We survey very shallow coastal water for harbour authorities and marine biologists, and need an uncrewed survey catamaran that two people can launch from a beach.
Our present boat stops whenever its drive picks up sea grass.

1. Volume and cost: ten a year. Aim for €12,000 each in parts and labour, without sounder and camera. We are a small marine-instrument workshop with one skilled welder and no budget for moulding tools.
2. Water: it must keep going through floating and standing sea grass. Draught is at most 150 mm with full payload on deck and the sounder raised.
3. Sounder: ours is 76 mm across and 45 mm high, with four M5 holes on a 62 mm circle and a cable from its top. It must be set by hand to any depth from the hulls' underside to at least 250 mm below it, readable to 10 mm.
4. Other instruments: up to 10 kg, on deck or under water at the sounder's place. Their flange has four M6 holes on a 100 mm circle.
5. Endurance: two hours' survey on one charge, at an average draw of 500 W.
6. Thrust: at least 60 N static pull, and it must turn on the spot.
7. Size and mass afloat: at most 2.3 m long, 2.2 m wide and 60 kg without payload.
8. Transport: it comes apart and goes together without tools. No piece is larger than 1.7 x 1.2 x 0.9 m or heavier than 25 kg.
9. Handling: it withstands a 200 N push on its outermost edge, sideways or fore and aft, when it meets a quay.
10. Environment: salt water and spray. Electronics housings and cable connectors to IP67.
11. Safety: propulsion can be stopped by a button on board and by radio. Loss of the hand-set's signal alone must not stop it, so that it can come home.

# The design

**What the grass and the transport limits decide**

The sea grass settles the drive first. A 100 mm water propeller between the hulls would just fit inside the 150 mm draught, but it would wind up grass as the present boat does. I therefore push with air propellers, and nothing turns under water. The price is power: air needs a large disc.

The transport limits settle the hulls. I work with 53 kg for the craft, an estimate, plus 10 kg of payload, and want about twice that in buoyancy, or 66 litres a hull. A rigid hull short enough for the 1.7 m limit would be about 240 mm thick and would need a mould. An inflatable can be 2 m long and slimmer, and it rolls up. I choose 220 mm floats. The parallel body alone holds π x 0.11² x 1.235 m = 47 litres, and the tapered bow and domed stern bring each float to about 66. The parts as drawn come nearer 58 kg, so with its payload the craft should draw 115 to 120 mm.

The fabric is 1 mm PVC-coated polyester, cut flat, with its ends drawn warm over plugs, and welded by hot air. The relief valve opens at 0.25 bar, where the hoop pull is 0.025 N/mm² x 110 mm = 2.75 N per mm of seam. A 30 mm tape holds 15 mm on each side of its seam, so its weld sees 0.18 N/mm²; the 20 mm laps see less. Whether the welds creep in hot sun is to be tested on samples.

**Two drives, no rudder**

A rudder would hang in the grass, and swivelling ducts would need two more actuators and moving cables. Two fixed drives on the floats' centrelines, 1,400 mm apart, steer by difference in thrust. One drive at 40 N gives 40 x 0.7 = 28 N m of yaw, and reversing the other turns the craft on the spot.

Each drive is a bought 17 x 8 three-blade carbon propeller directly on an outrunner motor. I estimate 35 to 40 N for 0.75 to 0.9 N m at 5,000 rpm, still to be measured. The motor is rated at 1.1 N m and peaks at 1.8, so it needs no gearbox. Its two 688 bearings also take the thrust.

The duct keeps hands and lines off the blade tips from the side and helps the static pull. Its throat is 441 mm, which leaves a tip gap of about 5 mm. A laminate duct needs moulds and hand lay-up for twenty pieces a year. Spun 2 mm aluminium needs one split mandrel, and the cost aim decides for it. It hangs on eight 10 mm stainless stays welded to the motor arm. An M6 stud spans the last 45 mm, and its nuts centre the duct on the propeller. Rubber grommets keep steel off aluminium.

**The quay push**

The duct's axis lies 370 mm above the rail, so 200 N gives 74 N m where the post stands. I carry this in a 19.94 mm pin in a reamed 20 mm socket, welded right through the 30 mm rail: 74,000 / 778 mm³ = 95 MPa. A fore-and-aft push on the duct's outer edge also twists the post, by 200 x 0.271 = 54 N m. A second pin, 32 mm forward, holds that with 1.7 kN. A sprung toggle latch pulls the foot down, and a tethered ball-lock pin secures it.

One leg of the frame meets the rail exactly under each post. If it takes the sideways push alone, it sees 200 x 0.385 = 77 N m, or about 76 MPa in 25 x 25 x 1.5 tube. Annealed 316 yields at about 205 MPa. The stays are more highly stressed: about 130 MPa at the root and 200 MPa in the M6 studs by estimate, to be proved on the first duct. The studs must therefore be of grade A4-70, which the parts list doesn't name yet.

**Frame and cases**

Bolted aluminium profile would be lighter, but it collects salt in its grooves and sits against stainless screws. Polished 316 tube needs no paint, suits our one welder and should still fit the mass limit. The deck stands on six sloping legs with its top 405 mm above the keel, clear of most spray.

The deck's two M8 pillars stand 620 mm apart, so the payload's flange would need an adapter on them. A 4 mm plate with four M6 clearance holes on a 100 mm circle is therefore welded to the deck's port side, just aft of the drive cable. Its edge lies 7 mm outboard of the small case's rim. A payload of 10 kg there sits 370 mm aft of the waterplane's middle and 310 mm to port, which gives 36 N m of trim and 30 N m of heel. Against about 1,600 and 3,400 N m per radian, that puts the stern 20 mm and the port float 6 mm deeper.

One case for all the electrics would weigh about 26 kg by estimate, over the 25 kg limit. I split them: a large case of about 22 kg with battery and power gear, which lifts off, and a small one of about 4 kg with computer, autopilot and radios, which stays bolted to a stand on the frame. Both are bought polypropylene cases, so no tool is needed. The large case's rim passes the duct's mouth with 44 mm to spare, which fixes the floats' spacing.

Six acetal pucks under the large case drop inside the deck tubes, one way round only, and four toggles hold it. Nylon chocks bear its edge behind each catch, since the walls stand outboard of the pads.

The battery is 25.6 V, 50 Ah: 1,280 Wh, or 2.5 hours at 500 W. It stands forward to balance the small case. Five holes at 35 mm pitch at each lug let the floats be shifted for trim. Each float is held by two printed nylon saddles and two lugs, with wing screws and wing nuts.

**The sounder's pole**

A folding arm would need a hinge and a lock under water. A 25 mm stainless tube sliding in a 35 mm sleeve is simpler and takes any depth. It travels 300 mm, from 20 mm above the keel to 280 mm below. A nylon slider keeps steel from steel. One knob squeezes the sleeve's wall: 2 N m on M8 gives about 1,250 N, and two faces at a friction of 0.2 hold 500 N against about 110 N of payload and pole. The slot's lower end catches the pole if someone forgets the knob. The pole's 4 mm foot carries both hole circles, with an open slot so that the sounder comes off with its plug on.

**Cables and stopping**

One 14 mm cable a side runs unbroken from its plug, along the middle leg and up the post, to a potted speed controller under the arm. Its ties are releasable. Port drive, starboard drive, feed, link and sonar differ in thread or keys, so no plug fits a wrong socket. The sounder's cable hangs in a loop for the travel.

A stop button and a relay lie in series with the contactor's coil. The autopilot holds the relay in. The hand-set's stop switch or a command by the data radio drops it, but a lost hand-set signal does not. The small case is fed ahead of the contactor, so the computer stays alive.

**Building and servicing it**

The frame is welded in a jig and polished, then the posts with their arms and stays. The motor goes on its plate, the plate on the flange, then controller and propeller. The duct slides over the stays and its studs go in from outside; the guards go on last. Floats are leak-tested before they meet the frame. The large case is fitted out on the bench, and so is the small case's inner plate, whose four bolts then hold plate and case to the stand. The large case then stands in the middle of its play while the chocks are glued up against it, once. For service, the motor comes off with four flange screws once the guards, duct, propeller and controller are off.

**Against the brief**

- Grass: nothing turns under water to wind it up; how much the lowered pole gathers is to be tested. Draught: 115 to 120 mm when level, by calculation, and 141 to 146 mm at the port stern with 10 kg on the deck plate. Floats set one hole further aft take back about 12 mm of that. With the payload on a pillar, the aftmost mount on deck, it would be about 30 mm more at the stern than when level, which leaves no margin for the guards. With a load so far aft the floats must be set one hole further aft; to be confirmed afloat with the guards on.
- Sounder: met, 280 mm below the keel, with a 10 mm scale. Payload: under water the flange matches, and the clamp's grip is to be tested. On deck the flange matches the deck plate: met.
- Endurance: met by calculation, 2.5 hours at 500 W, and still 2 hours when the battery has aged to 80% of its capacity. Full thrust empties the battery in about an hour.
- Thrust: 70 to 80 N estimated with open ducts, to be tested with guards on. Turning on the spot: to be tested afloat.
- Size: met, 2,000 x 1,942 mm. Mass: about 58.4 kg by the parts as drawn, with 0.35 kg for the deck plate, close to the limit. The guards may use up the 1.6 kg that are left, and whatever they add beyond that must be saved elsewhere; to be weighed with them on.
- Transport: no tools needed. The largest piece, the frame with the small case, is about 1.47 x 1.07 x 0.73 m with saddles and pole off and the whip folded, and about 19 kg by estimate: met. The large case's 22 kg is to be weighed. Launching by two means 29 kg each if the craft is carried whole, to be tried on a beach; otherwise it must be put together at the water's edge.
- Quay push: pin and leg hold by calculation, at under half the yield stress. The post's foot plate and its welds have still to be worked out; they, the duct and the stays are to be tested.
- IP67: cases, connectors and controllers are bought to it; the drilled cases are to be tested. The motors are open, with coated windings, and need a fresh-water rinse.
- Stopping: provided as asked, to be tested.
- Cost: not costed; that must be done before release, with the mandrel and the floats' plugs. Bought cases, one spinning mandrel and printed nylon parts serve it.

The ducts have no guards at their open ends, so people must keep clear until the drives are stopped. Before release each duct needs a wire guard over its mouth and its exit, close enough that no finger reaches the blades; the one at the exit must be split, to go round the motor arm once the duct is on. Their form has still to be worked out. A flat guard over the mouth lies only 40 mm ahead of the blades, so its mesh must be close, and that costs thrust, of which 10 to 20 N at most can be spared; one that bulges forward could be more open. At the exit only 5 mm are free between duct and post, and the controller's cable must pass too. The model still lacks these guards.

Some weak spots stay open. The pole has no kick-up and must be raised over shoals: it needs a joint that gives way, unless the buyer can do without. Each float is a single chamber, and with one flat the other can't keep the craft upright: each needs a dividing wall, or the buyer must agree to the risk. Neither question is answered yet. The large case's toggles pull about 110 N each when new, and perhaps 40 N once the plastic has crept; if the case then rattles in a trial, they need adjustable catches.

design.py (build123d, millimetres) builds the pieces and their assembly, and ends with product, the parts list, where each made piece names the folder of its shop programs. Part 1 of 4:

FILE: design.py
"""An uncrewed survey catamaran with two ducted air propellers. x runs aft, y to starboard, z up from the keel."""
import functools
import math
from collections import namedtuple

from build123d import *


UP = (Align.CENTER, Align.CENTER, Align.MIN)
DOWN = (Align.CENTER, Align.CENTER, Align.MAX)
SIDES = (-1, 1)  # port, starboard
CLEAR = {3: 3.4, 4: 4.5, 5: 5.5, 6: 6.6, 8: 9}  # clearance holes
STEM_D, STEM_L, TIGHT = 8, 6, 0.04  # a knob, button or cap of a bought unit is drawn fast on a plain stem

# Floats
HULL_Y = 700
FLOAT_L, FLOAT_R = 2000, 110
FLOAT_WALL, LAP, NOSE_LAP, TAPE_W = 1, 20, 12, 30  # PVC-coated polyester, blown up to 0.2 bar; its welded laps, and the tape inside its long seams
BOW = [(-965, 174, 266), (-890, 138, 260), (-790, 96, 251), (-680, 58, 241), (-560, 28, 232), (-430, 8, 224), (-300, 0, 2 * FLOAT_R)]  # x, keel, top
STERN_DOME, STERN_KNUCKLE, NOSE_R, NOSE_EDGE = 65, 45, 25, 14
BODY_FORE, BODY_AFT = BOW[-1][0], FLOAT_L / 2 - STERN_DOME  # the seams at the ends of the parallel body
NOSE_X, NOSE_Z, NECK_R = BOW[0][0], (BOW[0][1] + BOW[0][2]) / 2, (BOW[0][2] - BOW[0][1]) / 2
VALVE_X, VALVE_ANGLE, VALVE_HOLE = (-65, 230), 65, 36  # inflation and relief, inboard, degrees from the top
VALVE_FLANGE, VALVE_CAP = (62, 2), (44, 3.5)  # diameter, and height over the fabric
LUG_X = (95, 560)
LUG_L, LUG_SEAT_Z, LUG_BOLT_Z, CHEEK_T, CHEEK_R = 115, 224, 243, 5, 24
CHEEK_SLOT = (12, CLEAR[6], 0.3)  # keys the carriage bolt's square neck, and takes up the float's tolerance
PATCH_L, PATCH_W, PATCH_R = 148, 132, 22  # as cut, flat
LUG_SEAT, LUG_RIB, LUG_CORNER, LUG_WASHER_T = (121, 46), (60, 32), 3, 1.6  # the seat's length and width; the rib's length and height
LUG_STRAP_W, LUG_STRAP_T = 20, 2
SADDLE_X = (-150, 735)
SADDLE_L, SADDLE_TOP, SADDLE_FOOT, SADDLE_FOOT_Z, SADDLE_WALL = 88, 42, 244, 135, 2.5
SADDLE_FACET = (4, 8)  # along each foot: in and up
VALVE_WAY_R, VALVE_WAY_Z = 116.5, 186  # the inboard foot stands off the float, so that the valve passes under it at every trim hole
SADDLE_HOLLOW_Z, SADDLE_ROOF, SADDLE_PLAY, POWDER_HOLE, POWDER_ANGLE = 192, 5, 1, 14, 20
INSERT_D, INSERT_L, INSERT_BOSS = 8, 12.7, (9, 20)  # the hole of an M6 heat-set insert; its boss's radius and depth

# Frame
RAIL, TUBE, TUBE_WALL, TUBE_R = 30, 25, 1.5, 2
RAIL_FROM, RAIL_TO, RAIL_Z = -195, 780, 305
RAIL_MID, RAIL_TOP = (RAIL_FROM + RAIL_TO) / 2, RAIL_Z + RAIL / 2
ROW_PITCH, ROW_HOLES = 35, range(-3, 2)  # five holes at each lug; its bolt takes the fourth, at which the craft floats level
DECK_FORE, POST_X, DECK_AFT = -180, 400, 765
LEG_X, LEG_SLOPE = (DECK_FORE, POST_X, DECK_AFT), 13.5
DECK_Y, DECK_TOP = 310, 405
DECK_MID, DECK_Z = (DECK_FORE + DECK_AFT) / 2, DECK_TOP - TUBE / 2
LEG_RUN = HULL_Y - RAIL / 2 - DECK_Y - TUBE / 2
BEARER_L, BEARER_W = 290, 40
CASE_BEAM_X = 30  # with the deck's fore end it carries the battery
STAND_FORE, STAND_Y, STAND_TOP = 545, 155, 540
STAND_MID, STAND_Z = (STAND_FORE + DECK_AFT) / 2, STAND_TOP - TUBE / 2
STAND_BOLT_X = 70  # each way from the middle
MOUNT_X, MOUNT_D, MOUNT_H, MOUNT_THREAD = 580, 14, 36, 16  # a pillar tapped M8 on each side of the deck, for further instruments
DECK_PLATE_X = 490  # it takes the payload's flange on the port side, between the drive cable and the pillar
BUSH_D, BUSH_HOLE = 10, 10.2  # a bush stands in each tube that a screw would crush
VENT, RIVET_HOLE = 4, 4.9

# Sonar pole
SLEEVE, SLEEVE_WALL, SLEEVE_FOOT = 35, 2, 130
POLE_UP, POLE_DOWN = 10, 290  # travel
SLIDER_L, SLIDER_CAP, SLIDER_PLAY, SLIDER_GLUE, SEAM_WAY = 85, 3, 0.8, 0.4, (8, 0.6)  # a nylon slider caps the pole and keeps steel from steel
SLIDER_TOP = STAND_TOP - TUBE - POLE_UP
POLE_TOP = SLIDER_TOP - SLIDER_CAP
KNOB_Z, KNOB_STUD, SLOT_W = 455, 25, 10
SHOE_W, SHOE_T, SHOE_ABOVE, SHOE_BELOW = 30, 5, 15, 28  # under the knob; its top edge reads the depth scale
SLOT_FROM, SLOT_TO = KNOB_Z - POLE_DOWN + (SLOT_W - 8) / 2, KNOB_Z + SHOE_ABOVE + POLE_UP  # centres of its ends
TICK_PITCH, TICK_W, TICK_DEPTH, TICK_Y, TICK_L = 10, 1, 0.2, 13.5, (6, 3)  # every fifth tick is a long one
BLOCK_T, BLOCK_W, BLOCK_H = 10, 20, 30
SONAR_D, SONAR_H, SONAR_Z, SONAR_PCD = 76, 45, 10, 62
BOOT_AT, BOOT_D, BOOT_H, SONAR_CABLE_D = (26, 15), 14, 16, 4.5  # the sounder's cable rises outside the pole
POLE_FOOT_D, POLE_FOOT_T, PAYLOAD_PCD = 120, 4, 100
POLE_BOTTOM = SONAR_Z + SONAR_H + POLE_FOOT_T

# Posts and ducts
AXIS_Z, POST_TOP, ARM_FORE = 690, 707, 248
FOOT_FORE, FOOT_AFT, FOOT_T, PLATE_T = 255, 420, 4, 3
FOOT_TOP = RAIL_TOP + FOOT_T
PIN_X, PIN_D, PIN_HOLE, PIN_L, PIN_SPIGOT, PIN_LEAD, WELD_CHAMFER = 368, 14, 14.5, 35, 10, 2, 2.5  # the foot pin keeps the post from turning
POST_SOCKET_HOLE, POST_SOCKET_BORE, POST_SOCKET_CHAMFER = 24, 20, 1  # a socket is welded through the rail, and reamed H7
POST_SOCKET_D, POST_PIN_D = POST_SOCKET_HOLE - 0.1, POST_SOCKET_BORE - 0.06
LOCK_PIN_HOLE, LOCK_PIN_WAY = 6.1, 7.5  # for a ball-lock pin 6 x 30: in the rail, and in the foot pin
LOCK_PIN_SINK = 7  # countersunk, so that the balls come out behind a rail that is as wide as the pin's grip
ARM_WALL = 3  # it carries the stays
BRACE_TOE, BRACE_SLOPE = 294, 32
POST_FACE = POST_X - RAIL / 2
FLANGE_D, FLANGE_PCD, MOTOR_PLATE_T, MOTOR_PLATE_HOLE = 70, 56, 6, 14
AIR_PCD, AIR_HOLE = 42, 7  # the motor's cooling air leaves through plate and flange, beside the arm
MOTOR_X = ARM_FORE - PLATE_T - MOTOR_PLATE_T
DUCT_MOUTH, DUCT_EXIT, DUCT_T = 145, 380, 2
DUCT_EXIT_R, DUCT_MOUTH_R, DUCT_TAPER, DUCT_BELL_R = 236, 271, 5, 55
STAY_X, STAY_D, STAY_WALL, STAY_GAP = (264, 357), 10, 2.5, 45  # a stud spans the gap to the duct, and centres it on the propeller
STAY_STUD, STAY_THREAD, CAP_NUT_THREAD = 65, 16, 7.2
GROMMET_HOLE, GROMMET_D, GROMMET_T, GROMMET_SQUEEZE = 10, 14, 1.5, 0.3  # rubber keeps the steel off the duct, and damps it
DRIVE_CABLE_D = 14
ESC_X, ESC_L, ESC_H = 309, 66, 20
ESC_Z = AXIS_Z - (RAIL + ESC_H) / 2
ESC_W, ESC_SCREW_X, ESC_BOOT, ESC_CABLE_Y = 48, 22, 14, (RAIL + DRIVE_CABLE_D) / 2 + 1  # its cable passes inboard of the post
ESC_PHASES, ESC_SOCKET = (11, 19, 27), 6

# Motor and propeller
MOTOR_D, MOTOR_H, MOTOR_PCD, MOTOR_BASE, MOTOR_SHAFT = 60, 38, 30, 7, 8
STATOR_D, STACK_Z, STACK_H, TEETH, POLES = 50, 10, 18, 12, 14
TOOTH_W, COIL_W, BELL_WALL = 4, 7.4, 2.8  # the bell's steel wall carries the magnets' flux
BEARING_D, BEARING_W, BEARING_Z = 16, 5, (2, 25)  # 688
COLLAR_D, COLLAR_T, SHIM_T = 10.4, 1.5, 0.5  # the propeller's nut draws the shaft's collar against the bell
PROP_D, PROP_PITCH, PROP_HUB_D, PROP_HUB_H, DRIVE_PCD = 432, 203, 32, 14, 17
BLADE = [(12, 18, 9), (28, 23, 7), (55, 33, 5), (100, 38, 4), (150, 32, 3), (195, 21, 2), (PROP_D / 2 - 0.5, 10, 1.2)]  # radius, chord, thickness

# Hard cases: along x, along y, below and above the lid's joint, corner, bottom edge and top edge radii, width of the rim
Case = namedtuple("Case", "length width deep high corner foot crown rim")
BIG = Case(580, 2 * (DECK_Y + TUBE / 2 + BEARER_W), 272, 98, 38, 22, 34, 22)
SMALL = Case(335, 460, 157, 103, 45, 30, 30, 13)
CASE_WALL, CASE_LIP, RIB_T = 3.5, 18, 6
BIG_X, BIG_PAD, SMALL_PAD = 5, (440, 20, 3), (24, 3)
SEAL_T = 2  # a sealing washer on every screw that passes a case's wall
BIG_FLOOR, SMALL_FLOOR = DECK_TOP + BIG_PAD[2], STAND_TOP + SMALL_PAD[1] + SEAL_T  # outside
BIG_JOINT, SMALL_JOINT = BIG_FLOOR + BIG.deep, SMALL_FLOOR + SMALL.deep
BIG_TOP, SMALL_TOP = BIG_JOINT + BIG.high, SMALL_JOINT + SMALL.high
# Walls are named by their turn from +x, with a distance along the wall.
BIG_LATCHES, BIG_HINGES = [(180, -205), (180, 205), (270, 0), (90, 0)], [(0, -235), (0, 0), (0, 235)]
SMALL_LATCHES, SMALL_HINGES = [(0, -130), (0, 130)], [(180, -130), (180, 130)]
CLASP_W, CLASP_PIVOT, CASE_PIN, CASE_PIN_L, HINGE_OUT = 48, (7, 32), 4, 60, 11
BIG_HANDLE, SMALL_HANDLE = (190, 70, 165), (130, 42, 105)  # width, pivot and grip below the joint
TOGGLE_X = (BIG_X - 115, BIG_X + 115)
CASE_TOGGLE_HOLES, POST_TOGGLE_HOLES = [(-34, -20), (-34, 20)], [(17, 0), (-77, 0)]  # from the lever's pivot
TOGGLE_REACH, CATCH_HOLE_X, CATCH_PITCH, TOGGLE_T = 37.6, 13, 22, 2
CATCH_HOLES = [(CATCH_HOLE_X, s * CATCH_PITCH / 2) for s in SIDES]
POST_DRAW, CASE_DRAW, BAIL_D, BAIL_BOW = 0.5, 1, 2.5, 6  # shut, a latch draws by so much: the bowed bail gives, and so does the case's wall
TOGGLE_RISE = TOGGLE_REACH + CATCH_HOLE_X  # from the middle of the tube that carries the catch to the lever's pivot, before the draw
CHOCK_L, CHOCK_W, CHOCK_H, CHOCK_LEAD = 36, 25, 8, 1  # behind each catch a chock bears the case's rounded edge, under the wall that the latch pulls on
TOGGLE_HOLE = 5.1  # close on its M5 screw, so that the draw isn't lost
LOCATOR_D, LOCATOR_H, LOCATOR_LEAD, LOCATOR_PLAY = 30, 18, 5, 3  # pucks under the large case drop inside the deck's tubes, one way round only, with room for the weldment's tolerance and the case's growth in the sun
LOCATOR_OFF = (TUBE + LOCATOR_D) / 2 + LOCATOR_PLAY
LOCATORS = [(x, s * (DECK_Y - LOCATOR_OFF)) for x in (DECK_FORE + LOCATOR_OFF, CASE_BEAM_X - LOCATOR_OFF, 190) for s in SIDES]
SWITCH_AT, CHARGE_AT = (-296, 472), (-296, 535)  # y, z on the aft wall
# No plug goes into another's socket: panel thread, coupling thread, the plug's length, the angle between its two keys, and its places (y) on the large and the small case.
Connector = namedtuple("Connector", "panel coupling length keys large small")
CONNECTORS = {
    "Drive": Connector(25, 23, 62, 90, [42], []),
    "Starboard drive": Connector(25, 23, 62, 150, [190], []),
    "Feed": Connector(20, 18, 55, 180, [95], [90]),
    "Link": Connector(16, 14, 50, 120, [143], [165]),
    "Sonar": Connector(16, 12, 45, 60, [], [45, 0])}  # the second is for a further instrument
SOCKET_Z, SMALL_SOCKET_Z = 470, 598  # in the large case's aft wall and the small case's forward wall
STOP_AT, STOP_DEPTH = (45, 630), 47  # x from the middle, z; starboard wall
WHIP_X, WHIP_Y, PUCK_X = 120, 188, 95  # from the small case's middle
CAMERA_X, CAMERA_BOLT_X, CAMERA_PIVOT_Z = 200, 35, 11
CAMERA_FOOT, CAMERA_FOOT_T, CAMERA_FORK, CAMERA_TONGUE = (88, 50, 10), 5, (58, 22, 72), 10  # the fork's length, width and flank angle
CAMERA, CAMERA_AT = (112, 46, 80), (-26, 0, 20)  # its housing, from the middle of the foot
THUMB_SCREW_L = 30
LENS_D, LENS_AT, CAMERA_BUTTON_X = 38, (22, 46), (-38, 26)

# Inside the large case
SPACER_H, TRAY_T, TRAY_EDGE = 12, 2, 15
POWER_FORE, POWER_AFT, POWER_W, POWER_WINDOW = -230, 245, 400, (70, 250, 15)
POWER_Z = BIG_FLOOR + CASE_WALL + SPACER_H + TRAY_T  # top of the plate
BATTERY, BATTERY_X, BATTERY_PAD_T, POST_Y = (175, 330, 215), -105, 3, 130
STRAP_X, STRAP_W, STRAP_T, STRAP_SLOT = (BATTERY_X - 55, BATTERY_X + 55), 25, 1.2, (29, 5, 2)
STOP, STOP_T, STOP_L, STOP_HOLE = 30, 3, 300, 18
STOP_X = BATTERY[0] / 2 + 1  # from the battery's middle, with room for its tolerance
POWER_BOLT_Y = 130
POWER_BOLTS = [(x, s * POWER_BOLT_Y) for x in (BATTERY_X - STOP_X - STOP_HOLE, BATTERY_X + STOP_X + STOP_HOLE, POWER_AFT - 15) for s in SIDES]
Module = namedtuple("Module", "x y length width height")  # length and fixing ears along y
EAR, EAR_T, STUD_H = 7, 4, 14
MAIN_FUSE, FEED_FUSE, SENSOR = Module(70, -120, 90, 38, 24), Module(70, 0, 50, 24, 20), Module(70, 120, 64, 36, 22)
CHARGE_FUSE, CONTACTOR, FUSE_BLOCK = FEED_FUSE._replace(x=116, y=-140), Module(170, -110, 54, 54, 60), Module(170, 70, 130, 84, 26)
POWER_MODULES = {"Main fuse": MAIN_FUSE, "Feed fuse": FEED_FUSE, "Charge fuse": CHARGE_FUSE, "Current sensor": SENSOR, "Contactor": CONTACTOR, "Fuse block": FUSE_BLOCK}

# Inside the small case, from its middle
CONTROL_L, CONTROL_W, CONTROL_CORNER = 280, 380, 25
CONTROL_Z = SMALL_FLOOR + CASE_WALL + SPACER_H + TRAY_T
CONTROL_BOLTS = [(a * STAND_BOLT_X, s * STAND_Y) for a in SIDES for s in SIDES]
STANDOFF_H, STANDOFF_D, PCB_T, PCB_HOLE = 10, 4.2, 1.6, 3.2
PCB_Z = CONTROL_Z - TRAY_T + STANDOFF_H
BOARD, BOARD_AT, BOARD_CORNER = (120, 100), (-60, 45), 3
BOARD_HOLES = [(x, s * 45) for x in (-55, 0, 55) for s in SIDES]
BOARD_PLUGS = {"J1": (-42, 41), "J2": (-22, 41), "J4": (14, 41), "J5": (28, 41), "J9": (42, 41), "J6": (-40, -41), "J8": (-20, -41), "J7": (16, -41), "J3": (38, -41)}
COMPUTER, COMPUTER_AT = (85, 56), (80, 35)
COMPUTER_HOLE, COMPUTER_HOLES = 2.7, [(x, s * 24.5) for x in (-39, 19) for s in SIDES]  # Raspberry Pi: M2.5, 58 x 49, 3.5 from one end
AUTOPILOT, AUTOPILOT_AT, DAMPER_T = (84, 44, 16), (0, -55), 5
RADIO, RECEIVER = Module(95, -85, 90, 56, 20), Module(-95, -85, 46, 28, 14)
STANDOFFS = [(x + u, y + v) for (x, y), holes in ((BOARD_AT, BOARD_HOLES), (COMPUTER_AT, COMPUTER_HOLES)) for u, v in holes]


def sin(degrees):
    return math.sin(math.radians(degrees))


def cos(degrees):
    return math.cos(math.radians(degrees))


def tan(degrees):
    return math.tan(math.radians(degrees))


def ring(pcd, count, start=0):
    return [(pcd / 2 * cos(start + k * 360 / count), pcd / 2 * sin(start + k * 360 / count)) for k in range(count)]


def ears(module):
    return [(module.x, module.y + s * (module.length / 2 + EAR)) for s in SIDES]


def facing(origin, z_dir, x_dir=None):
    return Plane(origin, x_dir=x_dir, z_dir=z_dir).location


# ---------------------------------------------------------------- tubes
# A tube lies along x about its middle. Its mitres lean across y. A hole is drilled from the face named, through one wall or both; with a pitch it is tapped, with a sink countersunk.
Tube = namedtuple("Tube", "w h wall length start end holes")
Bore = namedtuple("Bore", "x face d walls pitch sink", defaults=[0, 0])
FACES = {"+Y": (0, 1, 0), "-Y": (0, -1, 0), "+Z": (0, 0, 1), "-Z": (0, 0, -1)}


def square(size, length, start=0, end=0, holes=(), wall=TUBE_WALL):
    return Tube(size, size, wall, round(length, 1), start, end, holes)


def bushed(x):
    """An M6 screw's way through a tube: its bush goes in from above and stands on the lower wall."""
    return [Bore(x, "+Z", CLEAR[6], 2), Bore(x, "+Z", BUSH_HOLE, 1)]


DRAIN = [Bore(0, "-Z", VENT, 1)]
POST_MID, ARM_MID, POLE_MID = (FOOT_TOP + POST_TOP) / 2, (ARM_FORE + POST_FACE) / 2, (POLE_BOTTOM + POLE_TOP) / 2
SLEEVE_MID = (SLEEVE_FOOT + STAND_TOP - TUBE) / 2
SIDE_RAIL = square(RAIL, RAIL_TO - RAIL_FROM, holes=[
    *[Bore(x + k * ROW_PITCH - RAIL_MID, "-Y", CLEAR[6], 2) for x in LUG_X for k in ROW_HOLES],
    *[bore for x in SADDLE_X for bore in bushed(x - RAIL_MID)],
    *[Bore(PIN_X - RAIL_MID, face, LOCK_PIN_HOLE, walls, sink=LOCK_PIN_SINK) for face, walls in (("-Y", 2), ("+Y", 1))],
    Bore(PIN_X - RAIL_MID, "+Z", PIN_HOLE, 2), Bore(POST_X - RAIL_MID, "+Z", POST_SOCKET_HOLE, 2)])
LEG = square(TUBE, LEG_RUN / cos(LEG_SLOPE), -LEG_SLOPE, -LEG_SLOPE, [Bore(150, "-Y", VENT, 1)])
DECK_SIDE = square(TUBE, DECK_AFT - DECK_FORE, 45, -45, DRAIN)
DECK_END = square(TUBE, 2 * DECK_Y, 45, -45, DRAIN)
DECK_BEAM = square(TUBE, 2 * DECK_Y - TUBE, holes=DRAIN)
SLEEVE_BEAM = square(TUBE, DECK_Y - TUBE / 2 - SLEEVE / 2, holes=DRAIN)
CASE_BEARER = Tube(BEARER_W, TUBE, TUBE_WALL, BEARER_L, 0, 0, [Bore(x + s * CATCH_PITCH / 2 - BIG_X, "+Y", RIVET_HOLE, 1) for x in TOGGLE_X for s in SIDES])
STAND_UPRIGHT = square(TUBE, STAND_TOP - TUBE - DECK_TOP, holes=[Bore(-40, "-Y", VENT, 1)])
STAND_SIDE = square(TUBE, DECK_AFT - STAND_FORE, 45, -45, [bore for s in SIDES for bore in bushed(s * STAND_BOLT_X)])
STAND_END = square(TUBE, 2 * STAND_Y, 45, -45, [Bore(60, "-Z", VENT, 1)])
POLE_SLEEVE = square(SLEEVE, STAND_TOP - TUBE - SLEEVE_FOOT, wall=SLEEVE_WALL)
SONAR_POLE = square(TUBE, POLE_TOP - POLE_BOTTOM, holes=[Bore(KNOB_Z - POLE_MID, "+Z", CLEAR[8], 1), Bore(POLE_BOTTOM + 10 - POLE_MID, "+Z", VENT, 1)])
MOTOR_POST = square(RAIL, POST_TOP - FOOT_TOP, holes=[Bore(RAIL_Z + TOGGLE_RISE + POST_DRAW - x - POST_MID, "+Y", RIVET_HOLE, 2) for x, _ in POST_TOGGLE_HOLES])
MOTOR_ARM = square(RAIL, POST_FACE - ARM_FORE, wall=ARM_WALL, holes=[
    *[Bore(ESC_X + s * ESC_SCREW_X - ARM_MID, "-Z", 4, 1, 0.7) for s in SIDES], Bore(POST_FACE - 12 - ARM_MID, "-Z", VENT, 1)])
POST_BRACE = square(TUBE, (POST_FACE - BRACE_TOE) / cos(BRACE_SLOPE), BRACE_SLOPE - 90, BRACE_SLOPE, [Bore(15, "-Y", VENT, 1)])


def mouth(tube, bore):
    """Where a hole begins, on the tube's face."""
    way = FACES[bore.face]
    return (bore.x, way[1] * tube.w / 2, way[2] * tube.h / 2)


def bore_depth(tube, bore):
    return (tube.w if "Y" in bore.face else tube.h) + 1 if bore.walls == 2 else tube.wall + 1


def make_tube(tube):
    with BuildPart() as part:
        with BuildSketch(Plane.YZ):
            RectangleRounded(tube.w, tube.h, TUBE_R + tube.wall - TUBE_WALL)
            RectangleRounded(tube.w - 2 * tube.wall, tube.h - 2 * tube.wall, TUBE_R - TUBE_WALL, mode=Mode.SUBTRACT)
        extrude(amount=tube.length / 2 + tube.w, both=True)
        for end, mitre in zip(SIDES, (tube.start, tube.end)):
            split(bisect_by=Plane((end * tube.length / 2, 0, 0), z_dir=(-end * cos(mitre), end * sin(mitre), 0)))
        for bore in tube.holes:
            with Locations(facing(mouth(tube, bore), FACES[bore.face])):
                if bore.sink:
                    CounterSinkHole(bore.d / 2, bore.sink / 2, bore_depth(tube, bore), counter_sink_angle=90)
                else:
                    Hole(bore.d / 2, bore_depth(tube, bore))
    return part.part


def depth_ticks():
    """Each tick's place along the sleeve, and the length between its ends' centres."""
    zero = KNOB_Z + SHOE_ABOVE - SLEEVE_MID
    return [(zero - k * TICK_PITCH, TICK_L[k % 5 > 0]) for k in range(POLE_DOWN // TICK_PITCH + 1)]


def make_pole_sleeve():
    with BuildPart() as part:
        add(make_tube(POLE_SLEEVE))
        with BuildSketch(Plane.XY.offset(SLEEVE / 2)):  # for the knob and its shoe
            with Locations(((SLOT_FROM + SLOT_TO) / 2 - SLEEVE_MID, 0)):
                SlotCenterToCenter(SLOT_TO - SLOT_FROM, SLOT_W)
        extrude(amount=-SLEEVE_WALL, mode=Mode.SUBTRACT)
        with BuildSketch(Plane.XY.offset(SLEEVE / 2)):  # the depth of the sounder
            for x, length in depth_ticks():
                with Locations((x, TICK_Y - length / 2)):
                    SlotCenterToCenter(length, TICK_W, rotation=90)
        extrude(amount=-TICK_DEPTH, mode=Mode.SUBTRACT)
    return part.part


def make_bush(tube):
    with BuildPart() as part:
        with BuildSketch():
            Circle(BUSH_D / 2)
            Circle(BUSH_D / 2 - TUBE_WALL, mode=Mode.SUBTRACT)
        extrude(amount=tube - TUBE_WALL)
    return part.part


def make_mount_pillar():
    with BuildPart() as part:
        Cylinder(MOUNT_D / 2, MOUNT_H, align=UP)
        with Locations((0, 0, MOUNT_H)):
            Hole(4, MOUNT_THREAD)  # M8
            Hole(3.4, MOUNT_THREAD + 3)
    return part.part


def make_deck_plate():
    """As wide and thick as the pole's foot. Its holes lie on both sides of the deck's tube."""
    with BuildPart() as part:
        with BuildSketch():
            Circle(POLE_FOOT_D / 2)
            with Locations(*ring(PAYLOAD_PCD, 4, 45)):  # the payload flange: four M6 on a 100 circle
                Circle(CLEAR[6] / 2, mode=Mode.SUBTRACT)
        extrude(amount=POLE_FOOT_T)
    return part.part


# ---------------------------------------------------------------- floats
def section(x, z):
    return Plane((x, 0, z), x_dir=(0, -1, 0), z_dir=(1, 0, 0))


@functools.cache
def bow_body(plies, more=0):
    """The bow as a solid, so many plies of fabric under the float's outside, with its laps (so much more) into the nose cap and the parallel body."""
    inset = plies * FLOAT_WALL
    with BuildPart() as body:
        for x, low, high in BOW:
            with BuildSketch(section(x, (low + high) / 2)):
                Circle((high - low) / 2 - inset)
        loft()
        for x, z, radius, lap in ((NOSE_X, NOSE_Z, NECK_R, -NOSE_LAP - more), (BODY_FORE, FLOAT_R, FLOAT_R, LAP + more)):
            with BuildSketch(section(x, z)):
                Circle(radius - inset)
            extrude(amount=lap)
    return body.part


def nose_body(plies):
    """A blunt cone that points to +z."""
    inset, tip = plies * FLOAT_WALL, FLOAT_L / 2 + NOSE_X
    with BuildPart() as body:
        with BuildSketch(Plane.XZ) as outline:
            Polygon((0, 0), (NECK_R - inset, 0), (NECK_R - inset, NOSE_LAP + 1), (NOSE_R - inset / 2, tip - inset), (0, tip - inset), align=None)
            fillet(outline.vertices().group_by(Axis.Y)[-1].sort_by(Axis.X)[-1], NOSE_EDGE - inset)
        revolve(axis=Axis.Z)
    return body.part


def stern_body(plies, more=0):
    """A shallow dome that points to +z, with its lap (so much more) inside the parallel body."""
    radius, dome, knuckle = (size - plies * FLOAT_WALL for size in (FLOAT_R - FLOAT_WALL, STERN_DOME, STERN_KNUCKLE))
    sweep_angle = 90 - 2 * math.degrees(math.atan2(dome - knuckle, radius - knuckle))
    with BuildPart() as body:
        with BuildSketch(Plane.XZ):
            with BuildLine():
                Polyline((radius, 0), (radius, -LAP - more), (0, -LAP - more), (0, dome))
                corner = CenterArc((radius - knuckle, 0), knuckle, 0, sweep_angle)
                TangentArc(corner @ 1, (0, dome), tangent=corner % 1)
            make_face()
        revolve(axis=Axis.Z)
    return body.part


def make_cap(body):
    with BuildPart() as part:
        add(body(0))
        add(body(1), mode=Mode.SUBTRACT)
    return part.part


def make_bow_panel(side):
    """Half a bow: -1 the left, 1 the right."""
    with BuildPart() as part:
        add(bow_body(1))
        add(bow_body(2), mode=Mode.SUBTRACT)
        split(bisect_by=Plane.XZ, keep=Keep.BOTTOM)
        if side < 0:
            mirror(about=Plane.XZ, mode=Mode.REPLACE)
    return part.part


def make_bow_tape(seam):
    """Inside the seam between the bow's panels: 0 below, 1 above."""
    with BuildPart() as tapes:
        add(bow_body(2))
        add(bow_body(3), mode=Mode.SUBTRACT)
        Box(FLOAT_L, TAPE_W, FLOAT_L, mode=Mode.INTERSECT)
    return tapes.solids().sort_by(Axis.Z)[seam]


def make_keel_tape():
    with BuildPart() as part:
        with BuildSketch(section(BODY_FORE + LAP, FLOAT_R)):
            Circle(FLOAT_R - FLOAT_WALL)
            Circle(FLOAT_R - 2 * FLOAT_WALL, mode=Mode.SUBTRACT)
        extrude(amount=BODY_AFT - BODY_FORE - 2 * LAP)
        Box(FLOAT_L, TAPE_W, FLOAT_R, mode=Mode.INTERSECT)
    return part.part


def valve_seats(side):
    return [Pos(x, 0, FLOAT_R) * Rot(side * VALVE_ANGLE, 0, 0) * Pos(0, 0, FLOAT_R) for x in VALVE_X]


def make_float(side):
    """The parallel body: one panel, with its seam along the keel."""
    with BuildPart() as part:
        with BuildSketch(section(BODY_FORE, FLOAT_R)):
            Circle(FLOAT_R)
            Circle(FLOAT_R - FLOAT_WALL, mode=Mode.SUBTRACT)
        extrude(amount=BODY_AFT - BODY_FORE)
        with Locations(*valve_seats(side)):
            Hole(VALVE_HOLE / 2, 10)
    return part.part


def make_float_valve():
    """A recessed boat valve: its body lies inside the float."""
    with BuildPart() as part:
        Cylinder(VALVE_FLANGE[0] / 2, 30)
        with Locations((0, 0, -FLOAT_R)):  # the soft flange lies on the float
            Cylinder(FLOAT_R + VALVE_FLANGE[1], 80, rotation=(0, 90, 0), mode=Mode.INTERSECT)
        Cylinder(VALVE_CAP[0] / 2, 2 * VALVE_CAP[1])
        fillet(part.edges().group_by(Axis.Z)[-1], 1)
        with Locations((0, 0, -FLOAT_R)):
            Cylinder(FLOAT_R, 80, rotation=(0, 90, 0), mode=Mode.SUBTRACT)
        with Locations((0, 0, 1)):
            Cylinder(VALVE_HOLE / 2 - 0.1, 35, align=DOWN)
        with Locations(*[(0, s * 7, VALVE_CAP[1]) for s in SIDES]):
            Box(26, 9, 2, align=DOWN, mode=Mode.SUBTRACT)  # finger grip of the cap
    return part.part


def make_lug_patch():
    """A second ply, which spreads the lug's pull and bends with the float. Origin on the keel, under the lug."""
    corner = math.degrees((PATCH_W - 2 * PATCH_R) / (2 * FLOAT_R + FLOAT_WALL))
    with BuildPart() as part:
        for s in SIDES:  # each half is cut square to the fabric at its corners
            with BuildSketch(Plane(Pos(0, 0, FLOAT_R) * Rot(-s * corner, 0, 0))):
                with Locations((0, -s * PATCH_R)):
                    RectangleRounded(PATCH_L, 4 * PATCH_R, PATCH_R)
            extrude(amount=2 * FLOAT_R)
        with Locations((0, 0, FLOAT_R)):
            Cylinder(FLOAT_R + FLOAT_WALL, 2 * PATCH_L, rotation=(0, 90, 0), mode=Mode.INTERSECT)
            Cylinder(FLOAT_R, 2 * PATCH_L, rotation=(0, 90, 0), mode=Mode.SUBTRACT)
    return part.part


def make_lug_base():
    """Origin on the keel, under the lug."""
    with BuildPart() as part:
        with BuildSketch(Plane.XY.offset(LUG_SEAT_Z)):  # seat for the cheeks
            RectangleRounded(*LUG_SEAT, LUG_CORNER)
        extrude(amount=FLOAT_R - LUG_SEAT_Z)
        with BuildSketch(Plane.XY.offset(LUG_SEAT_Z)):  # the rib between them
            RectangleRounded(LUG_RIB[0], RAIL, LUG_CORNER)
        extrude(amount=LUG_RIB[1])
        with Locations((0, 0, FLOAT_R)):
            Cylinder(FLOAT_R + FLOAT_WALL, PATCH_L, rotation=(0, 90, 0), mode=Mode.SUBTRACT)
        with Locations(facing((0, 0, LUG_BOLT_Z), (0, 1, 0))):
            Cylinder(CLEAR[6] / 2, 2 * RAIL, mode=Mode.SUBTRACT)
    return part.part


def lug_holes():
    """For both bolts, from the lug's seat."""
    with BuildSketch() as holes:
        with Locations((0, RAIL_Z - LUG_SEAT_Z)):
            RectangleRounded(*CHEEK_SLOT)
        with Locations((0, LUG_BOLT_Z - LUG_SEAT_Z)):
            Circle(CLEAR[6] / 2)
    return holes.sketch


def make_lug_cheek():
    apex, half = RAIL_Z - LUG_SEAT_Z, LUG_L / 2
    lean = math.degrees(math.atan2(apex, half) + math.asin(CHEEK_R / math.hypot(half, apex)))
    touch = (CHEEK_R * sin(lean), apex + CHEEK_R * cos(lean))
    with BuildPart() as part:
        with BuildSketch():
            with BuildLine():
                Polyline((-touch[0], touch[1]), (-half, 0), (half, 0), touch)
                ThreePointArc(touch, (0, apex + CHEEK_R), (-touch[0], touch[1]))
            make_face()
            add(lug_holes(), mode=Mode.SUBTRACT)
        extrude(amount=CHEEK_T)
    return part.part


def make_lug_strap():
    """It links both bolts on the inboard cheek, and keeps the upper one from turning."""
    with BuildPart() as part:
        with BuildSketch():
            with Locations((0, (RAIL_Z + LUG_BOLT_Z) / 2 - LUG_SEAT_Z)):
                RectangleRounded(LUG_STRAP_W, RAIL_Z - LUG_BOLT_Z + LUG_STRAP_W, LUG_CORNER)
            add(lug_holes(), mode=Mode.SUBTRACT)
        extrude(amount=LUG_STRAP_T)
    return part.part


def make_saddle():
    """Origin on the keel; +y is inboard."""
    seat, foot, top, knee = RAIL_Z - RAIL / 2, SADDLE_FOOT / 2, SADDLE_TOP / 2, SADDLE_FOOT_Z + SADDLE_FACET[1]
    with BuildSketch() as valve_way:
        with Locations((0, FLOAT_R)):
            Circle(VALVE_WAY_R)
        Rectangle(foot, VALVE_WAY_Z, align=Align.MIN, mode=Mode.INTERSECT)
    with BuildPart() as part:
        with BuildSketch(Plane.YZ):
            Polygon((SADDLE_FACET[0] - foot, SADDLE_FOOT_Z), (foot - SADDLE_FACET[0], SADDLE_FOOT_Z), (foot, knee), (top, RAIL_TOP), (-top, RAIL_TOP), (-foot, knee), align=None)
            with Locations((0, FLOAT_R)):
                Circle(FLOAT_R, mode=Mode.SUBTRACT)
            add(valve_way.sketch, mode=Mode.SUBTRACT)
        extrude(amount=SADDLE_L / 2, both=True)
        with BuildSketch(Plane.YZ):  # the hollow
            inset = SADDLE_WALL / sin(math.degrees(math.atan2(RAIL_TOP - knee, foot - top)))
            Polygon((inset - foot, knee), (foot - inset, knee), (top - inset, RAIL_TOP), (inset - top, RAIL_TOP), align=None)
            with Locations((0, FLOAT_R)):
                Circle(FLOAT_R + SADDLE_WALL, mode=Mode.SUBTRACT)
            with Locations((0, SADDLE_HOLLOW_Z)):
                Rectangle(SADDLE_FOOT, seat - SADDLE_ROOF - SADDLE_HOLLOW_Z, align=(Align.CENTER, Align.MIN), mode=Mode.INTERSECT)
        extrude(amount=SADDLE_L / 2 - SADDLE_WALL, both=True, mode=Mode.SUBTRACT)
        with Locations((0, 0, seat)):
            Box(SADDLE_L - SADDLE_WALL, SADDLE_WALL, seat - 2 * FLOAT_R - 1, align=DOWN)  # web
            Cylinder(*INSERT_BOSS, align=DOWN)
            Hole(INSERT_D / 2, INSERT_L + 2)
            Box(SADDLE_L, RAIL + SADDLE_PLAY, RAIL, align=UP, mode=Mode.SUBTRACT)
        with Locations(*[(s * SADDLE_L / 2, RAIL, seat) for s in SIDES]):  # the leg passes at either end
            Box(SADDLE_L - RAIL, 2 * RAIL, RAIL, align=UP, mode=Mode.SUBTRACT)
        with Locations(*[Pos(0, 0, FLOAT_R) * Rot(s * POWDER_ANGLE, 0, 0) * Pos(0, 0, FLOAT_R) for s in SIDES]):  # they let the powder out
            Cylinder(POWDER_HOLE / 2, 4 * SADDLE_WALL, mode=Mode.SUBTRACT)
    return part.part


# ---------------------------------------------------------------- posts and ducts
def make_post_foot():
    """Origin under the post."""
    with BuildPart() as part:
        with BuildSketch():
            with Locations(((FOOT_FORE + FOOT_AFT) / 2 - POST_X, 0)):
                RectangleRounded(FOOT_AFT - FOOT_FORE, RAIL, 3)
            Circle(POST_PIN_D / 2 + 0.1, mode=Mode.SUBTRACT)
            with Locations((PIN_X - POST_X, 0)):
                Circle(PIN_SPIGOT / 2 + 0.1, mode=Mode.SUBTRACT)
        extrude(amount=FOOT_T)
    return part.part


def make_foot_pin():
    with BuildPart() as part:
        Cylinder(PIN_D / 2, PIN_L, align=DOWN)
        chamfer(part.edges().group_by(Axis.Z)[0], PIN_LEAD)
        Cylinder(PIN_SPIGOT / 2, FOOT_T, align=UP)
        chamfer(part.edges().group_by(Axis.Z)[-1], WELD_CHAMFER)  # plug-welded from above and dressed flush
        with Locations(facing((0, 0, -RAIL / 2), (0, 1, 0))):
            Cylinder(LOCK_PIN_WAY / 2, 2 * PIN_D, mode=Mode.SUBTRACT)
    return part.part


def make_post_pin():
    """It takes the post's bending into the rail's socket."""
    with BuildPart() as part:
        with Locations((0, 0, FOOT_T)):
            Cylinder(POST_PIN_D / 2, FOOT_T + PIN_L, align=DOWN)
        chamfer(part.edges().group_by(Axis.Z)[0], PIN_LEAD)
        chamfer(part.edges().group_by(Axis.Z)[-1], WELD_CHAMFER)  # plug-welded from above and dressed flush
    return part.part


def make_post_socket():
    """It closes the rail again where the post stands."""
    with BuildPart() as part:
        Cylinder(POST_SOCKET_D / 2, RAIL, align=DOWN)
        chamfer(part.edges().filter_by(GeomType.CIRCLE), POST_SOCKET_CHAMFER)  # welded at both ends and dressed flush
        CounterSinkHole(POST_SOCKET_BORE / 2, POST_SOCKET_BORE / 2 + 0.5, counter_sink_angle=90)
    return part.part


def make_lock_pin():
    """Its shoulder seats on z = 0; the balls stand out behind the rail until the button is pressed."""
    with BuildPart() as part:
        with Locations((0, 0, 2)):
            Cylinder(9, 13, align=UP)
        fillet(part.edges().filter_by(GeomType.CIRCLE), 1.5)
        Cylinder(5, 2, align=UP)
        Cylinder(3, 18.5, align=UP)  # button
        add(shank(6, RAIL + 7))
        with Locations(*[(s * 2.4, 0, -RAIL - 1.1) for s in SIDES]):
            Sphere(1.1)
    return part.part


def make_motor_flange():
    with BuildPart() as part:
        with BuildSketch():
            Circle(FLANGE_D / 2)
            with Locations(*ring(FLANGE_PCD, 4, 45)):
                Circle(CLEAR[4] / 2, mode=Mode.SUBTRACT)
            with Locations(*ring(AIR_PCD, 4)):
                Circle(AIR_HOLE / 2, mode=Mode.SUBTRACT)
        extrude(amount=PLATE_T)
    return part.part


def make_motor_plate():
    """The motor stands on z = 0 and points to -z."""
    with BuildPart() as part:
        Cylinder(FLANGE_D / 2, MOTOR_PLATE_T, align=UP)
        with Locations((0, 0, MOTOR_PLATE_T)):
            Hole(MOTOR_PLATE_HOLE / 2)
            with Locations(*ring(FLANGE_PCD, 4, 45)):
                Hole(2)  # M4
            with Locations(*ring(AIR_PCD, 4)):
                Hole(AIR_HOLE / 2)
            with Locations(*ring(MOTOR_PCD, 4, 45)):  # the motor's four M4 on a 30 circle
                CounterSinkHole(CLEAR[4] / 2, 4.5, counter_sink_angle=90)
    return part.part


def duct_radius(x):
    """Inside the barrel."""
    return DUCT_EXIT_R - (DUCT_EXIT - x) * tan(DUCT_TAPER)


def stay_length(x):
    return round(duct_radius(x) - RAIL / 2 - STAY_GAP)


def make_stay(x):
    """A tube that is welded on the arm at z = 0."""
    with BuildPart() as part:
        Cylinder(STAY_D / 2, stay_length(x), align=UP)
        with Locations((0, 0, stay_length(x))):
            Hole(STAY_D / 2 - STAY_WALL)
            Hole(3, STAY_THREAD)  # M6
    return part.part


def make_duct_grommet():
    """The duct's inner face lies on z = 0."""
    with BuildPart() as part:
        Cylinder(GROMMET_HOLE / 2, DUCT_T, align=UP)
        with Locations((0, 0, -GROMMET_T), (0, 0, DUCT_T)):
            Cylinder(GROMMET_D / 2, GROMMET_T, align=UP)
        Hole(3)
    return part.part


def duct_line(out):
    """The duct's meridian (radius, distance forward from the exit), so far outside its inner face: barrel, bell."""
    bell_z = DUCT_EXIT - DUCT_MOUTH - DUCT_BELL_R
    bell = Vector(DUCT_EXIT_R - bell_z * tan(DUCT_TAPER) + DUCT_BELL_R / cos(DUCT_TAPER), bell_z)
    flare = math.degrees(math.acos((bell.X - DUCT_MOUTH_R) / DUCT_BELL_R))
    with BuildLine() as line:
        Line((DUCT_EXIT_R + out / cos(DUCT_TAPER), 0), bell - Vector(cos(DUCT_TAPER), sin(DUCT_TAPER)) * (DUCT_BELL_R - out))
        CenterArc(bell, DUCT_BELL_R - out, 180 + DUCT_TAPER, -flare - DUCT_TAPER)
    return line.wire()


def duct_holes():
    """Each stay's hole, on the inner face, with z outward."""
    return [Rot(0, 0, turn) * facing((duct_radius(x), 0, DUCT_EXIT - x), (1, 0, 0)) for x in STAY_X for turn in range(0, 360, 90)]


def make_duct():
    inner, outer = duct_line(0), duct_line(DUCT_T)
    with BuildPart() as part:
        with BuildSketch(Plane.XZ):
            with BuildLine():
                add([inner, outer])
                for end in (0, 1):
                    Line(inner @ end, outer @ end)
            make_face()
        revolve(axis=Axis.Z)
        with Locations(*duct_holes()):
            Cylinder(GROMMET_HOLE / 2, 5 * DUCT_T, mode=Mode.SUBTRACT)
    return part.part


def make_motor_base():
    with BuildPart() as part:
        Cylinder(STATOR_D / 2 + 2, MOTOR_BASE, align=UP)
        chamfer(part.edges().group_by(Axis.Z)[0], 1)
        Cylinder(BEARING_D / 2 + 2, BEARING_Z[1] + BEARING_W, align=UP)  # bearing tube
        Cylinder(BEARING_D / 2 - 1, 2 * MOTOR_H, mode=Mode.SUBTRACT)
        Cylinder(BEARING_D / 2, BEARING_Z[0] + BEARING_W, align=UP, mode=Mode.SUBTRACT)
        with Locations((0, 0, BEARING_Z[1])):
            Cylinder(BEARING_D / 2, BEARING_W, align=UP, mode=Mode.SUBTRACT)
        with Locations(*ring(MOTOR_PCD, 4, 45)):
            Cylinder(2, MOTOR_BASE, align=UP, mode=Mode.SUBTRACT)
        with Locations(*ring(40, 4)):
            Cylinder(4.5, MOTOR_BASE, align=UP, mode=Mode.SUBTRACT)  # cooling air
        with Locations((0, -STATOR_D / 2, 1.5)):
            Box(16, 10, 5, align=UP)  # potted lead exit
    return part.part


def make_motor_stator():
    with BuildPart() as part:
        with BuildSketch(Plane.XY.offset(STACK_Z)):
            Circle(STATOR_D / 2)
            Circle(STATOR_D / 2 - 1.5, mode=Mode.SUBTRACT)
            with PolarLocations(STATOR_D / 2, TEETH, 180 / TEETH):
                Rectangle(5, 2, mode=Mode.SUBTRACT)
            with PolarLocations(18, TEETH):
                Rectangle(12, TOOTH_W)
            Circle(13)
            Circle(BEARING_D / 2 + 2, mode=Mode.SUBTRACT)
        extrude(amount=STACK_H)
    return part.part


def make_motor_coils():
    with BuildPart() as coil:
        with BuildSketch(Plane((14, 0, STACK_Z + STACK_H / 2), x_dir=(0, 1, 0), z_dir=(1, 0, 0))):
            RectangleRounded(COIL_W, STACK_H + 4, 2)
            Rectangle(TOOTH_W, STACK_H, mode=Mode.SUBTRACT)
        extrude(amount=9)
    with BuildPart() as part:
        with PolarLocations(0, TEETH):
            add(coil.part)
    return part.part


def make_motor_bell():
    with BuildPart() as part:
        with BuildSketch(Plane.XZ):
            Polygon((MOTOR_SHAFT / 2, 32), (MOTOR_D / 2 - BELL_WALL, 32), (MOTOR_D / 2 - BELL_WALL, MOTOR_BASE + 1), (MOTOR_D / 2, MOTOR_BASE + 1), (MOTOR_D / 2, 33), (MOTOR_D / 2 - 2, 35), (12, 35), (12, MOTOR_H), (MOTOR_SHAFT / 2, MOTOR_H), align=None)
        revolve(axis=Axis.Z)
        with Locations((0, 0, MOTOR_H)):
            with PolarLocations(20, 6):
                Hole(6, 7)  # cooling air
            with Locations(*ring(DRIVE_PCD, 2)):
                Cylinder(1.5, 5, align=UP)  # drive pins
    return part.part


def make_motor_magnets():
    with BuildPart() as part:
        with BuildSketch(Plane.XY.offset(STACK_Z)):
            Circle(MOTOR_D / 2 - BELL_WALL)
            Circle(STATOR_D / 2 + 0.4, mode=Mode.SUBTRACT)
            with PolarLocations(STATOR_D / 2 + 2, POLES):
                Rectangle(6, 2.5, mode=Mode.SUBTRACT)
        extrude(amount=STACK_H)
    return part.part


def make_motor_shaft():
    with BuildPart() as part:
        Cylinder(MOTOR_SHAFT / 2, MOTOR_H + PROP_HUB_H + 14, align=UP)
        chamfer(part.edges().group_by(Axis.Z)[-1], 0.8)
        with Locations((0, 0, BEARING_Z[1] + BEARING_W + SHIM_T)):
            Cylinder(COLLAR_D / 2, COLLAR_T, align=UP)
        with Locations((0, 0, BEARING_Z[0] - 0.8)):
            add(make_washer(7, 10, 0.8), mode=Mode.SUBTRACT)  # circlip groove
    return part.part


def make_circlip():
    with BuildPart() as part:
        with BuildSketch():
            Circle(5.2)
            Circle(3.5, mode=Mode.SUBTRACT)
            with Locations((4, 0)):
                Rectangle(4, 3, mode=Mode.SUBTRACT)
        extrude(amount=0.8)
    return part.part


def make_propeller(hand):
    """Its thrust is along +z. hand: 1 turns counter-clockwise seen from the bow, -1 clockwise."""
    with BuildPart() as blade:
        for radius, chord, thick in BLADE:
            angle = min(math.degrees(math.atan(PROP_PITCH / (2 * math.pi * radius))), 12 + radius / 2)
            with BuildSketch(Plane((radius, 0, PROP_HUB_H / 2), x_dir=(0, cos(angle), -sin(angle)), z_dir=(1, 0, 0))):
                Ellipse(chord / 2, thick / 2)
        loft()
    with BuildPart() as part:
        Cylinder(PROP_HUB_D / 2, PROP_HUB_H, align=UP)
        with PolarLocations(0, 3, 90):
            add(blade.part)
        Cylinder(MOTOR_SHAFT / 2 + 0.02, PROP_HUB_H, align=UP, mode=Mode.SUBTRACT)
        with Locations(*ring(DRIVE_PCD, 2)):
            Cylinder(1.55, 6, align=UP, mode=Mode.SUBTRACT)
        if hand > 0:
            mirror(about=Plane.YZ, mode=Mode.REPLACE)
    return part.part


def make_speed_controller():
    """Origin between its screws; +y is inboard, and the starboard one is turned over. The drive cable is potted in its boot, sheath and all."""
    with BuildPart() as part:
        with Locations((0, (ESC_W - RAIL) / 2)):
            Box(ESC_L, ESC_W, ESC_H)
        fillet(part.edges().filter_by(Axis.X), TUBE_R)
        with Locations(*[(0, ESC_CABLE_Y, s * ESC_H / 2) for s in SIDES]):  # fins
            with GridLocations(0, 4, 1, 4):
                Box(ESC_L, 2, 6, mode=Mode.SUBTRACT)
        with Locations(facing((ESC_L / 2, ESC_CABLE_Y, 0), (1, 0, 0))):
            Cylinder(DRIVE_CABLE_D / 2 + 2, ESC_BOOT, align=UP)
        with Locations(*[facing((-ESC_L / 2, y, 0), (-1, 0, 0)) for y in ESC_PHASES]):  # sealed sockets for the motor's leads
            Cylinder(3.5, ESC_SOCKET, align=UP)
        with Locations(*[(s * ESC_SCREW_X, 0) for s in SIDES]):
            Hole(CLEAR[4] / 2)
    return part.part


# ---------------------------------------------------------------- sonar pole
def make_pole_foot():
    with BuildPart() as part:
        with BuildSketch():
            Circle(POLE_FOOT_D / 2)
            SlotCenterPoint(Vector(BOOT_AT) * 2, BOOT_AT, BOOT_D + 2, mode=Mode.SUBTRACT)  # open, so that the sounder comes off with its cable and plug
            with Locations(*ring(SONAR_PCD, 4)):  # the sounder's four M5
                Circle(CLEAR[5] / 2, mode=Mode.SUBTRACT)
            with Locations(*ring(PAYLOAD_PCD, 4)):  # the payload flange: four M6 on a 100 circle
                Circle(CLEAR[6] / 2, mode=Mode.SUBTRACT)
        extrude(amount=POLE_FOOT_T)
    return part.part


def make_pole_slider():
    """Origin on its top."""
    size = SLEEVE - 2 * SLEEVE_WALL - SLIDER_PLAY
    with BuildPart() as part:
        with BuildSketch():
            RectangleRounded(size, size, TUBE_R)
        extrude(amount=-SLIDER_L)
        chamfer(part.edges().group_by(Axis.Z)[-1], 1)
        with PolarLocations(size / 2, 4):  # room for the sleeve's weld seam
            Box(2 * SEAM_WAY[1], SEAM_WAY[0], SLIDER_L, align=DOWN, mode=Mode.SUBTRACT)
        with BuildSketch(Plane.XY.offset(-SLIDER_CAP)):
            RectangleRounded(TUBE + SLIDER_GLUE, TUBE + SLIDER_GLUE, TUBE_R)
        extrude(amount=-SLIDER_L, mode=Mode.SUBTRACT)
        with Locations(facing((size / 2, 0, KNOB_Z - SLIDER_TOP), (1, 0, 0))):
            Hole(CLEAR[8] / 2, size / 2)
    return part.part


def make_clamp_shoe():
    """On the sleeve's slotted face, about the knob's stud: x up, z aft."""
    clip = Plane((7 - SHOE_BELOW, -BOOT_AT[1], BOOT_AT[0] - SLEEVE / 2), x_dir=(0, 0, 1), z_dir=(1, 0, 0))
    with BuildPart() as part:
        with BuildSketch():
            with Locations(((SHOE_ABOVE - SHOE_BELOW) / 2, 0)):
                RectangleRounded(SHOE_ABOVE + SHOE_BELOW, SHOE_W, 1)
            Circle(CLEAR[8] / 2, mode=Mode.SUBTRACT)
        extrude(amount=SHOE_T)
        with Locations((SHOE_ABOVE, 0)):  # a tongue in the slot keeps it square
            Box(9, SLOT_W - 0.6, SLEEVE_WALL - 0.5, align=(Align.MAX, Align.CENTER, Align.MAX))
        with BuildSketch(clip):  # the sounder's cable is pressed into this clip
            Circle(SONAR_CABLE_D / 2 + 2)
            Circle(SONAR_CABLE_D / 2, mode=Mode.SUBTRACT)
            Rectangle(SONAR_CABLE_D, 0.75 * SONAR_CABLE_D, align=(Align.MIN, Align.CENTER), mode=Mode.SUBTRACT)
        extrude(amount=5, both=True)
    return part.part

def make_nut_block():
    with BuildPart() as part:
        Box(BLOCK_H, BLOCK_W, BLOCK_T, align=UP)
        Hole(4)  # M8
    return part.part


def make_sounder():
    with BuildPart() as part:
        Cylinder(SONAR_D / 2, SONAR_H, align=UP)
        fillet(part.edges().group_by(Axis.Z)[0], 8)
        with Locations((0, 0, SONAR_H)):
            with Locations(*ring(SONAR_PCD, 4)):
                Hole(2.5, 10)
            with Locations(BOOT_AT):
                Cylinder(BOOT_D / 2, BOOT_H, align=UP)
    return part.part


def make_star_knob():
    with BuildPart() as part:
        Cylinder(7, 13, align=UP)
        with BuildSketch(Plane.XY.offset(13)):
            Circle(20)
            with PolarLocations(22, 7):
                Circle(5.5, mode=Mode.SUBTRACT)
        extrude(amount=13)
        Cylinder(4, KNOB_STUD, align=DOWN)
    return part.part


# ---------------------------------------------------------------- hard cases: origin in the middle of the lid's joint
def wall_place(case, turn, along=0):
    """On a wall at the joint: x outward, y up, z along the wall."""
    return Rot(0, 0, turn) * Pos((case.width if turn % 180 else case.length) / 2, along, 0) * Rot(90, 0, 0)


def tub(case, height, edge, inset=0):
    """A shell (height below zero) or lid, solid, set in by inset."""
    with BuildPart() as part:
        with BuildSketch():
            RectangleRounded(case.length - 2 * inset, case.width - 2 * inset, case.corner - inset)
        extrude(amount=height - math.copysign(inset, height))
        fillet(part.edges().group_by(Axis.Z)[-1 if height > 0 else 0], edge - inset)
    return part.part


def band(case, inner, outer):
    with BuildSketch() as sketch:
        RectangleRounded(case.length + 2 * outer, case.width + 2 * outer, case.corner + outer)
        RectangleRounded(case.length + 2 * inner, case.width + 2 * inner, case.corner + inner, mode=Mode.SUBTRACT)
    return sketch.sketch


def rib(out, reach, radius, root=CASE_WALL / 2, thick=RIB_T):
    """A rib that stands out from a wall and runs up or down from the joint, its far corner rounded."""
    with BuildPart() as part:
        with BuildSketch() as sketch:
            Polygon((-root, 0), (out, 0), (out, reach), (-root, reach), align=None)
            fillet(sketch.vertices().sort_by_distance((out, reach, 0))[0], radius)
        extrude(amount=thick / 2, both=True, dir=(0, 0, 1))
    return part.part


def guards(case, latches):
    return [wall_place(case, turn, along + s * (CLASP_W + RIB_T + 1) / 2) for turn, along in latches for s in SIDES]


def knuckle(case, thick):
    with BuildPart() as part:
        with Locations((case.rim + HINGE_OUT, 0)):
            Cylinder(HINGE_OUT - 2, thick)
    return part.part


def case_shell(case, latches, hinges, handle, guard):
    """What both shells share: rim, guard ribs beside the two front latches, hinge ribs, handle lugs."""
    front = latches[0][0]
    with BuildPart() as part:
        add(tub(case, -case.deep, case.foot))
        extrude(band(case, -1, case.rim), amount=-CASE_LIP)
        fillet(part.faces().filter_by_position(Axis.Z, -CASE_LIP, -CASE_LIP)[0].outer_wire().edges(), 3)
        with Locations(*guards(case, latches[:2])):
            add(rib(guard, 2 - case.deep, guard + 20, case.foot))
        with Locations(*[wall_place(case, *hinge) for hinge in hinges]):
            add(rib(case.rim + 2 * HINGE_OUT, 2 - case.deep, case.rim + 2 * HINGE_OUT + case.foot - 2, case.foot, 8))
            add(knuckle(case, 8))
            with Locations((case.rim + HINGE_OUT, 0)):
                Cylinder(CASE_PIN / 2 + 0.1, 10, mode=Mode.SUBTRACT)
        with Locations(*[wall_place(case, front, s * (handle[0] / 2 + 10.2)) for s in SIDES]):
            add(rib(24, -handle[1] - 16, 14))
    return part.part


def case_lid(case, latches, hinges, guard):
    """What both lids share: rim, guard ribs, hinge lugs."""
    with BuildPart() as part:
        add(tub(case, case.high, case.crown))
        extrude(band(case, -1, case.rim), amount=CASE_LIP)
        fillet(part.faces().filter_by_position(Axis.Z, CASE_LIP, CASE_LIP)[0].outer_wire().edges(), 5)
        with Locations(*guards(case, latches[:2])):
            add(rib(guard, case.high - 1, guard + 28, case.crown))
        with Locations(*[wall_place(case, turn, along + s * 16.5) for turn, along in hinges for s in SIDES]):
            add(knuckle(case, 24))
        with Locations(*[wall_place(case, turn, along + s * 16.5 + t * 9) for turn, along in hinges for s in SIDES for t in SIDES]):
            add(rib(case.rim + HINGE_OUT, case.high - 1, case.rim + HINGE_OUT + 25, case.crown))
    return part.part


def latch_pivots(case, latches):
    return [wall_place(case, *latch) * Pos(case.rim + CLASP_PIVOT[0], CLASP_PIVOT[1]) for latch in latches]


def hinge_pivots(case, hinges):
    return [wall_place(case, *hinge) * Pos(case.rim + HINGE_OUT, 0) for hinge in hinges]


def lid_hollow(case, latches, hinges):
    """A lid's inside, the gasket's groove and the pins' holes."""
    with BuildPart() as part:
        add(tub(case, case.high, case.crown, CASE_WALL))
        extrude(band(case, 2, 9), amount=5)
        with Locations(*latch_pivots(case, latches), *hinge_pivots(case, hinges)):
            Cylinder(CASE_PIN / 2, CASE_PIN_L + 4)
    return part.part


def wall_hole(case, turn, along, z):
    """On a wall's outer face, z outward."""
    return wall_place(case, turn, along) * Pos(0, z) * Rot(0, 90, 0)


def big_aft(y, z):
    return wall_hole(BIG, 0, y, z - BIG_JOINT)


def small_fore(y):
    return wall_hole(SMALL, 180, -y, SMALL_SOCKET_Z - SMALL_JOINT)


def toggle_places():
    """The four latches that hold the large case down, from the case's origin."""
    return [facing((x - BIG_X, s * BIG.width / 2, DECK_Z + TOGGLE_RISE + CASE_DRAW - BIG_JOINT), (0, s, 0), (0, 0, -1)) for s in SIDES for x in TOGGLE_X]


BIG_VENT, SMALL_VENT = wall_hole(BIG, 180, 0, -55), wall_hole(SMALL, 0, 0, -58)
STOP_HOLE_AT = wall_hole(SMALL, 90, -STOP_AT[0], STOP_AT[1] - SMALL_JOINT)
LID_FITTINGS = [(WHIP_X, -WHIP_Y), (WHIP_X, WHIP_Y), (PUCK_X, 0)]


def make_big_shell():
    with BuildPart() as part:
        add(case_shell(BIG, BIG_LATCHES, BIG_HINGES, BIG_HANDLE, 47))
        with Locations(*guards(BIG, BIG_LATCHES[2:])):
            add(rib(38, -72, 20))
        for turn in (90, 270):
            with Locations(*[wall_place(BIG, turn, s * along) for s in SIDES for along in (91, 110)]):  # for a side handle
                add(rib(26, -115, 24))
            with Locations(*[wall_place(BIG, turn, s * along) * Pos(0, -CASE_LIP - 19) for s in SIDES for along in (62, 200)]):  # strap loops
                Box(16, 40, 48)
        with Locations(*[wall_place(BIG, 180, s * 290) for s in SIDES]):  # padlock gussets
            add(rib(BIG.rim, -60, 20))
        add(tub(BIG, -BIG.deep, BIG.foot, CASE_WALL), mode=Mode.SUBTRACT)
        for d, places in ((12.2, [BIG_VENT]), (25.2, [big_aft(*SWITCH_AT)]), (16.2, [big_aft(*CHARGE_AT)]),
                          *[(kind.panel + 0.2, [big_aft(y, SOCKET_Z)]) for kind in CONNECTORS.values() for y in kind.large],
                          (TOGGLE_HOLE, [at * Pos(hole) for at in toggle_places() for hole in CASE_TOGGLE_HOLES]),
                          (CLEAR[6], [Pos(x - BIG_X, y, -BIG.deep) for x, y in POWER_BOLTS + LOCATORS])):
            with Locations(*places):
                Cylinder(d / 2, 3 * CASE_WALL, mode=Mode.SUBTRACT)
    return part.part


def make_big_lid():
    with BuildPart() as part:
        add(case_lid(BIG, BIG_LATCHES, BIG_HINGES, 47))
        with Locations(*guards(BIG, BIG_LATCHES[2:])):
            add(rib(38, 70, 34))
        add(lid_hollow(BIG, BIG_LATCHES, BIG_HINGES), mode=Mode.SUBTRACT)
        with BuildSketch(Plane.XY.offset(BIG.high)):  # stacking grooves
            with GridLocations(76, 0, 6, 1):
                RectangleRounded(26, BIG.width - 110, 8)
        extrude(amount=-1.5, mode=Mode.SUBTRACT)
        with Locations(*[(CAMERA_X + s * CAMERA_BOLT_X - BIG_X, 0, BIG.high) for s in SIDES]):
            Hole(CLEAR[4] / 2, 2 * CASE_WALL)
    return part.part
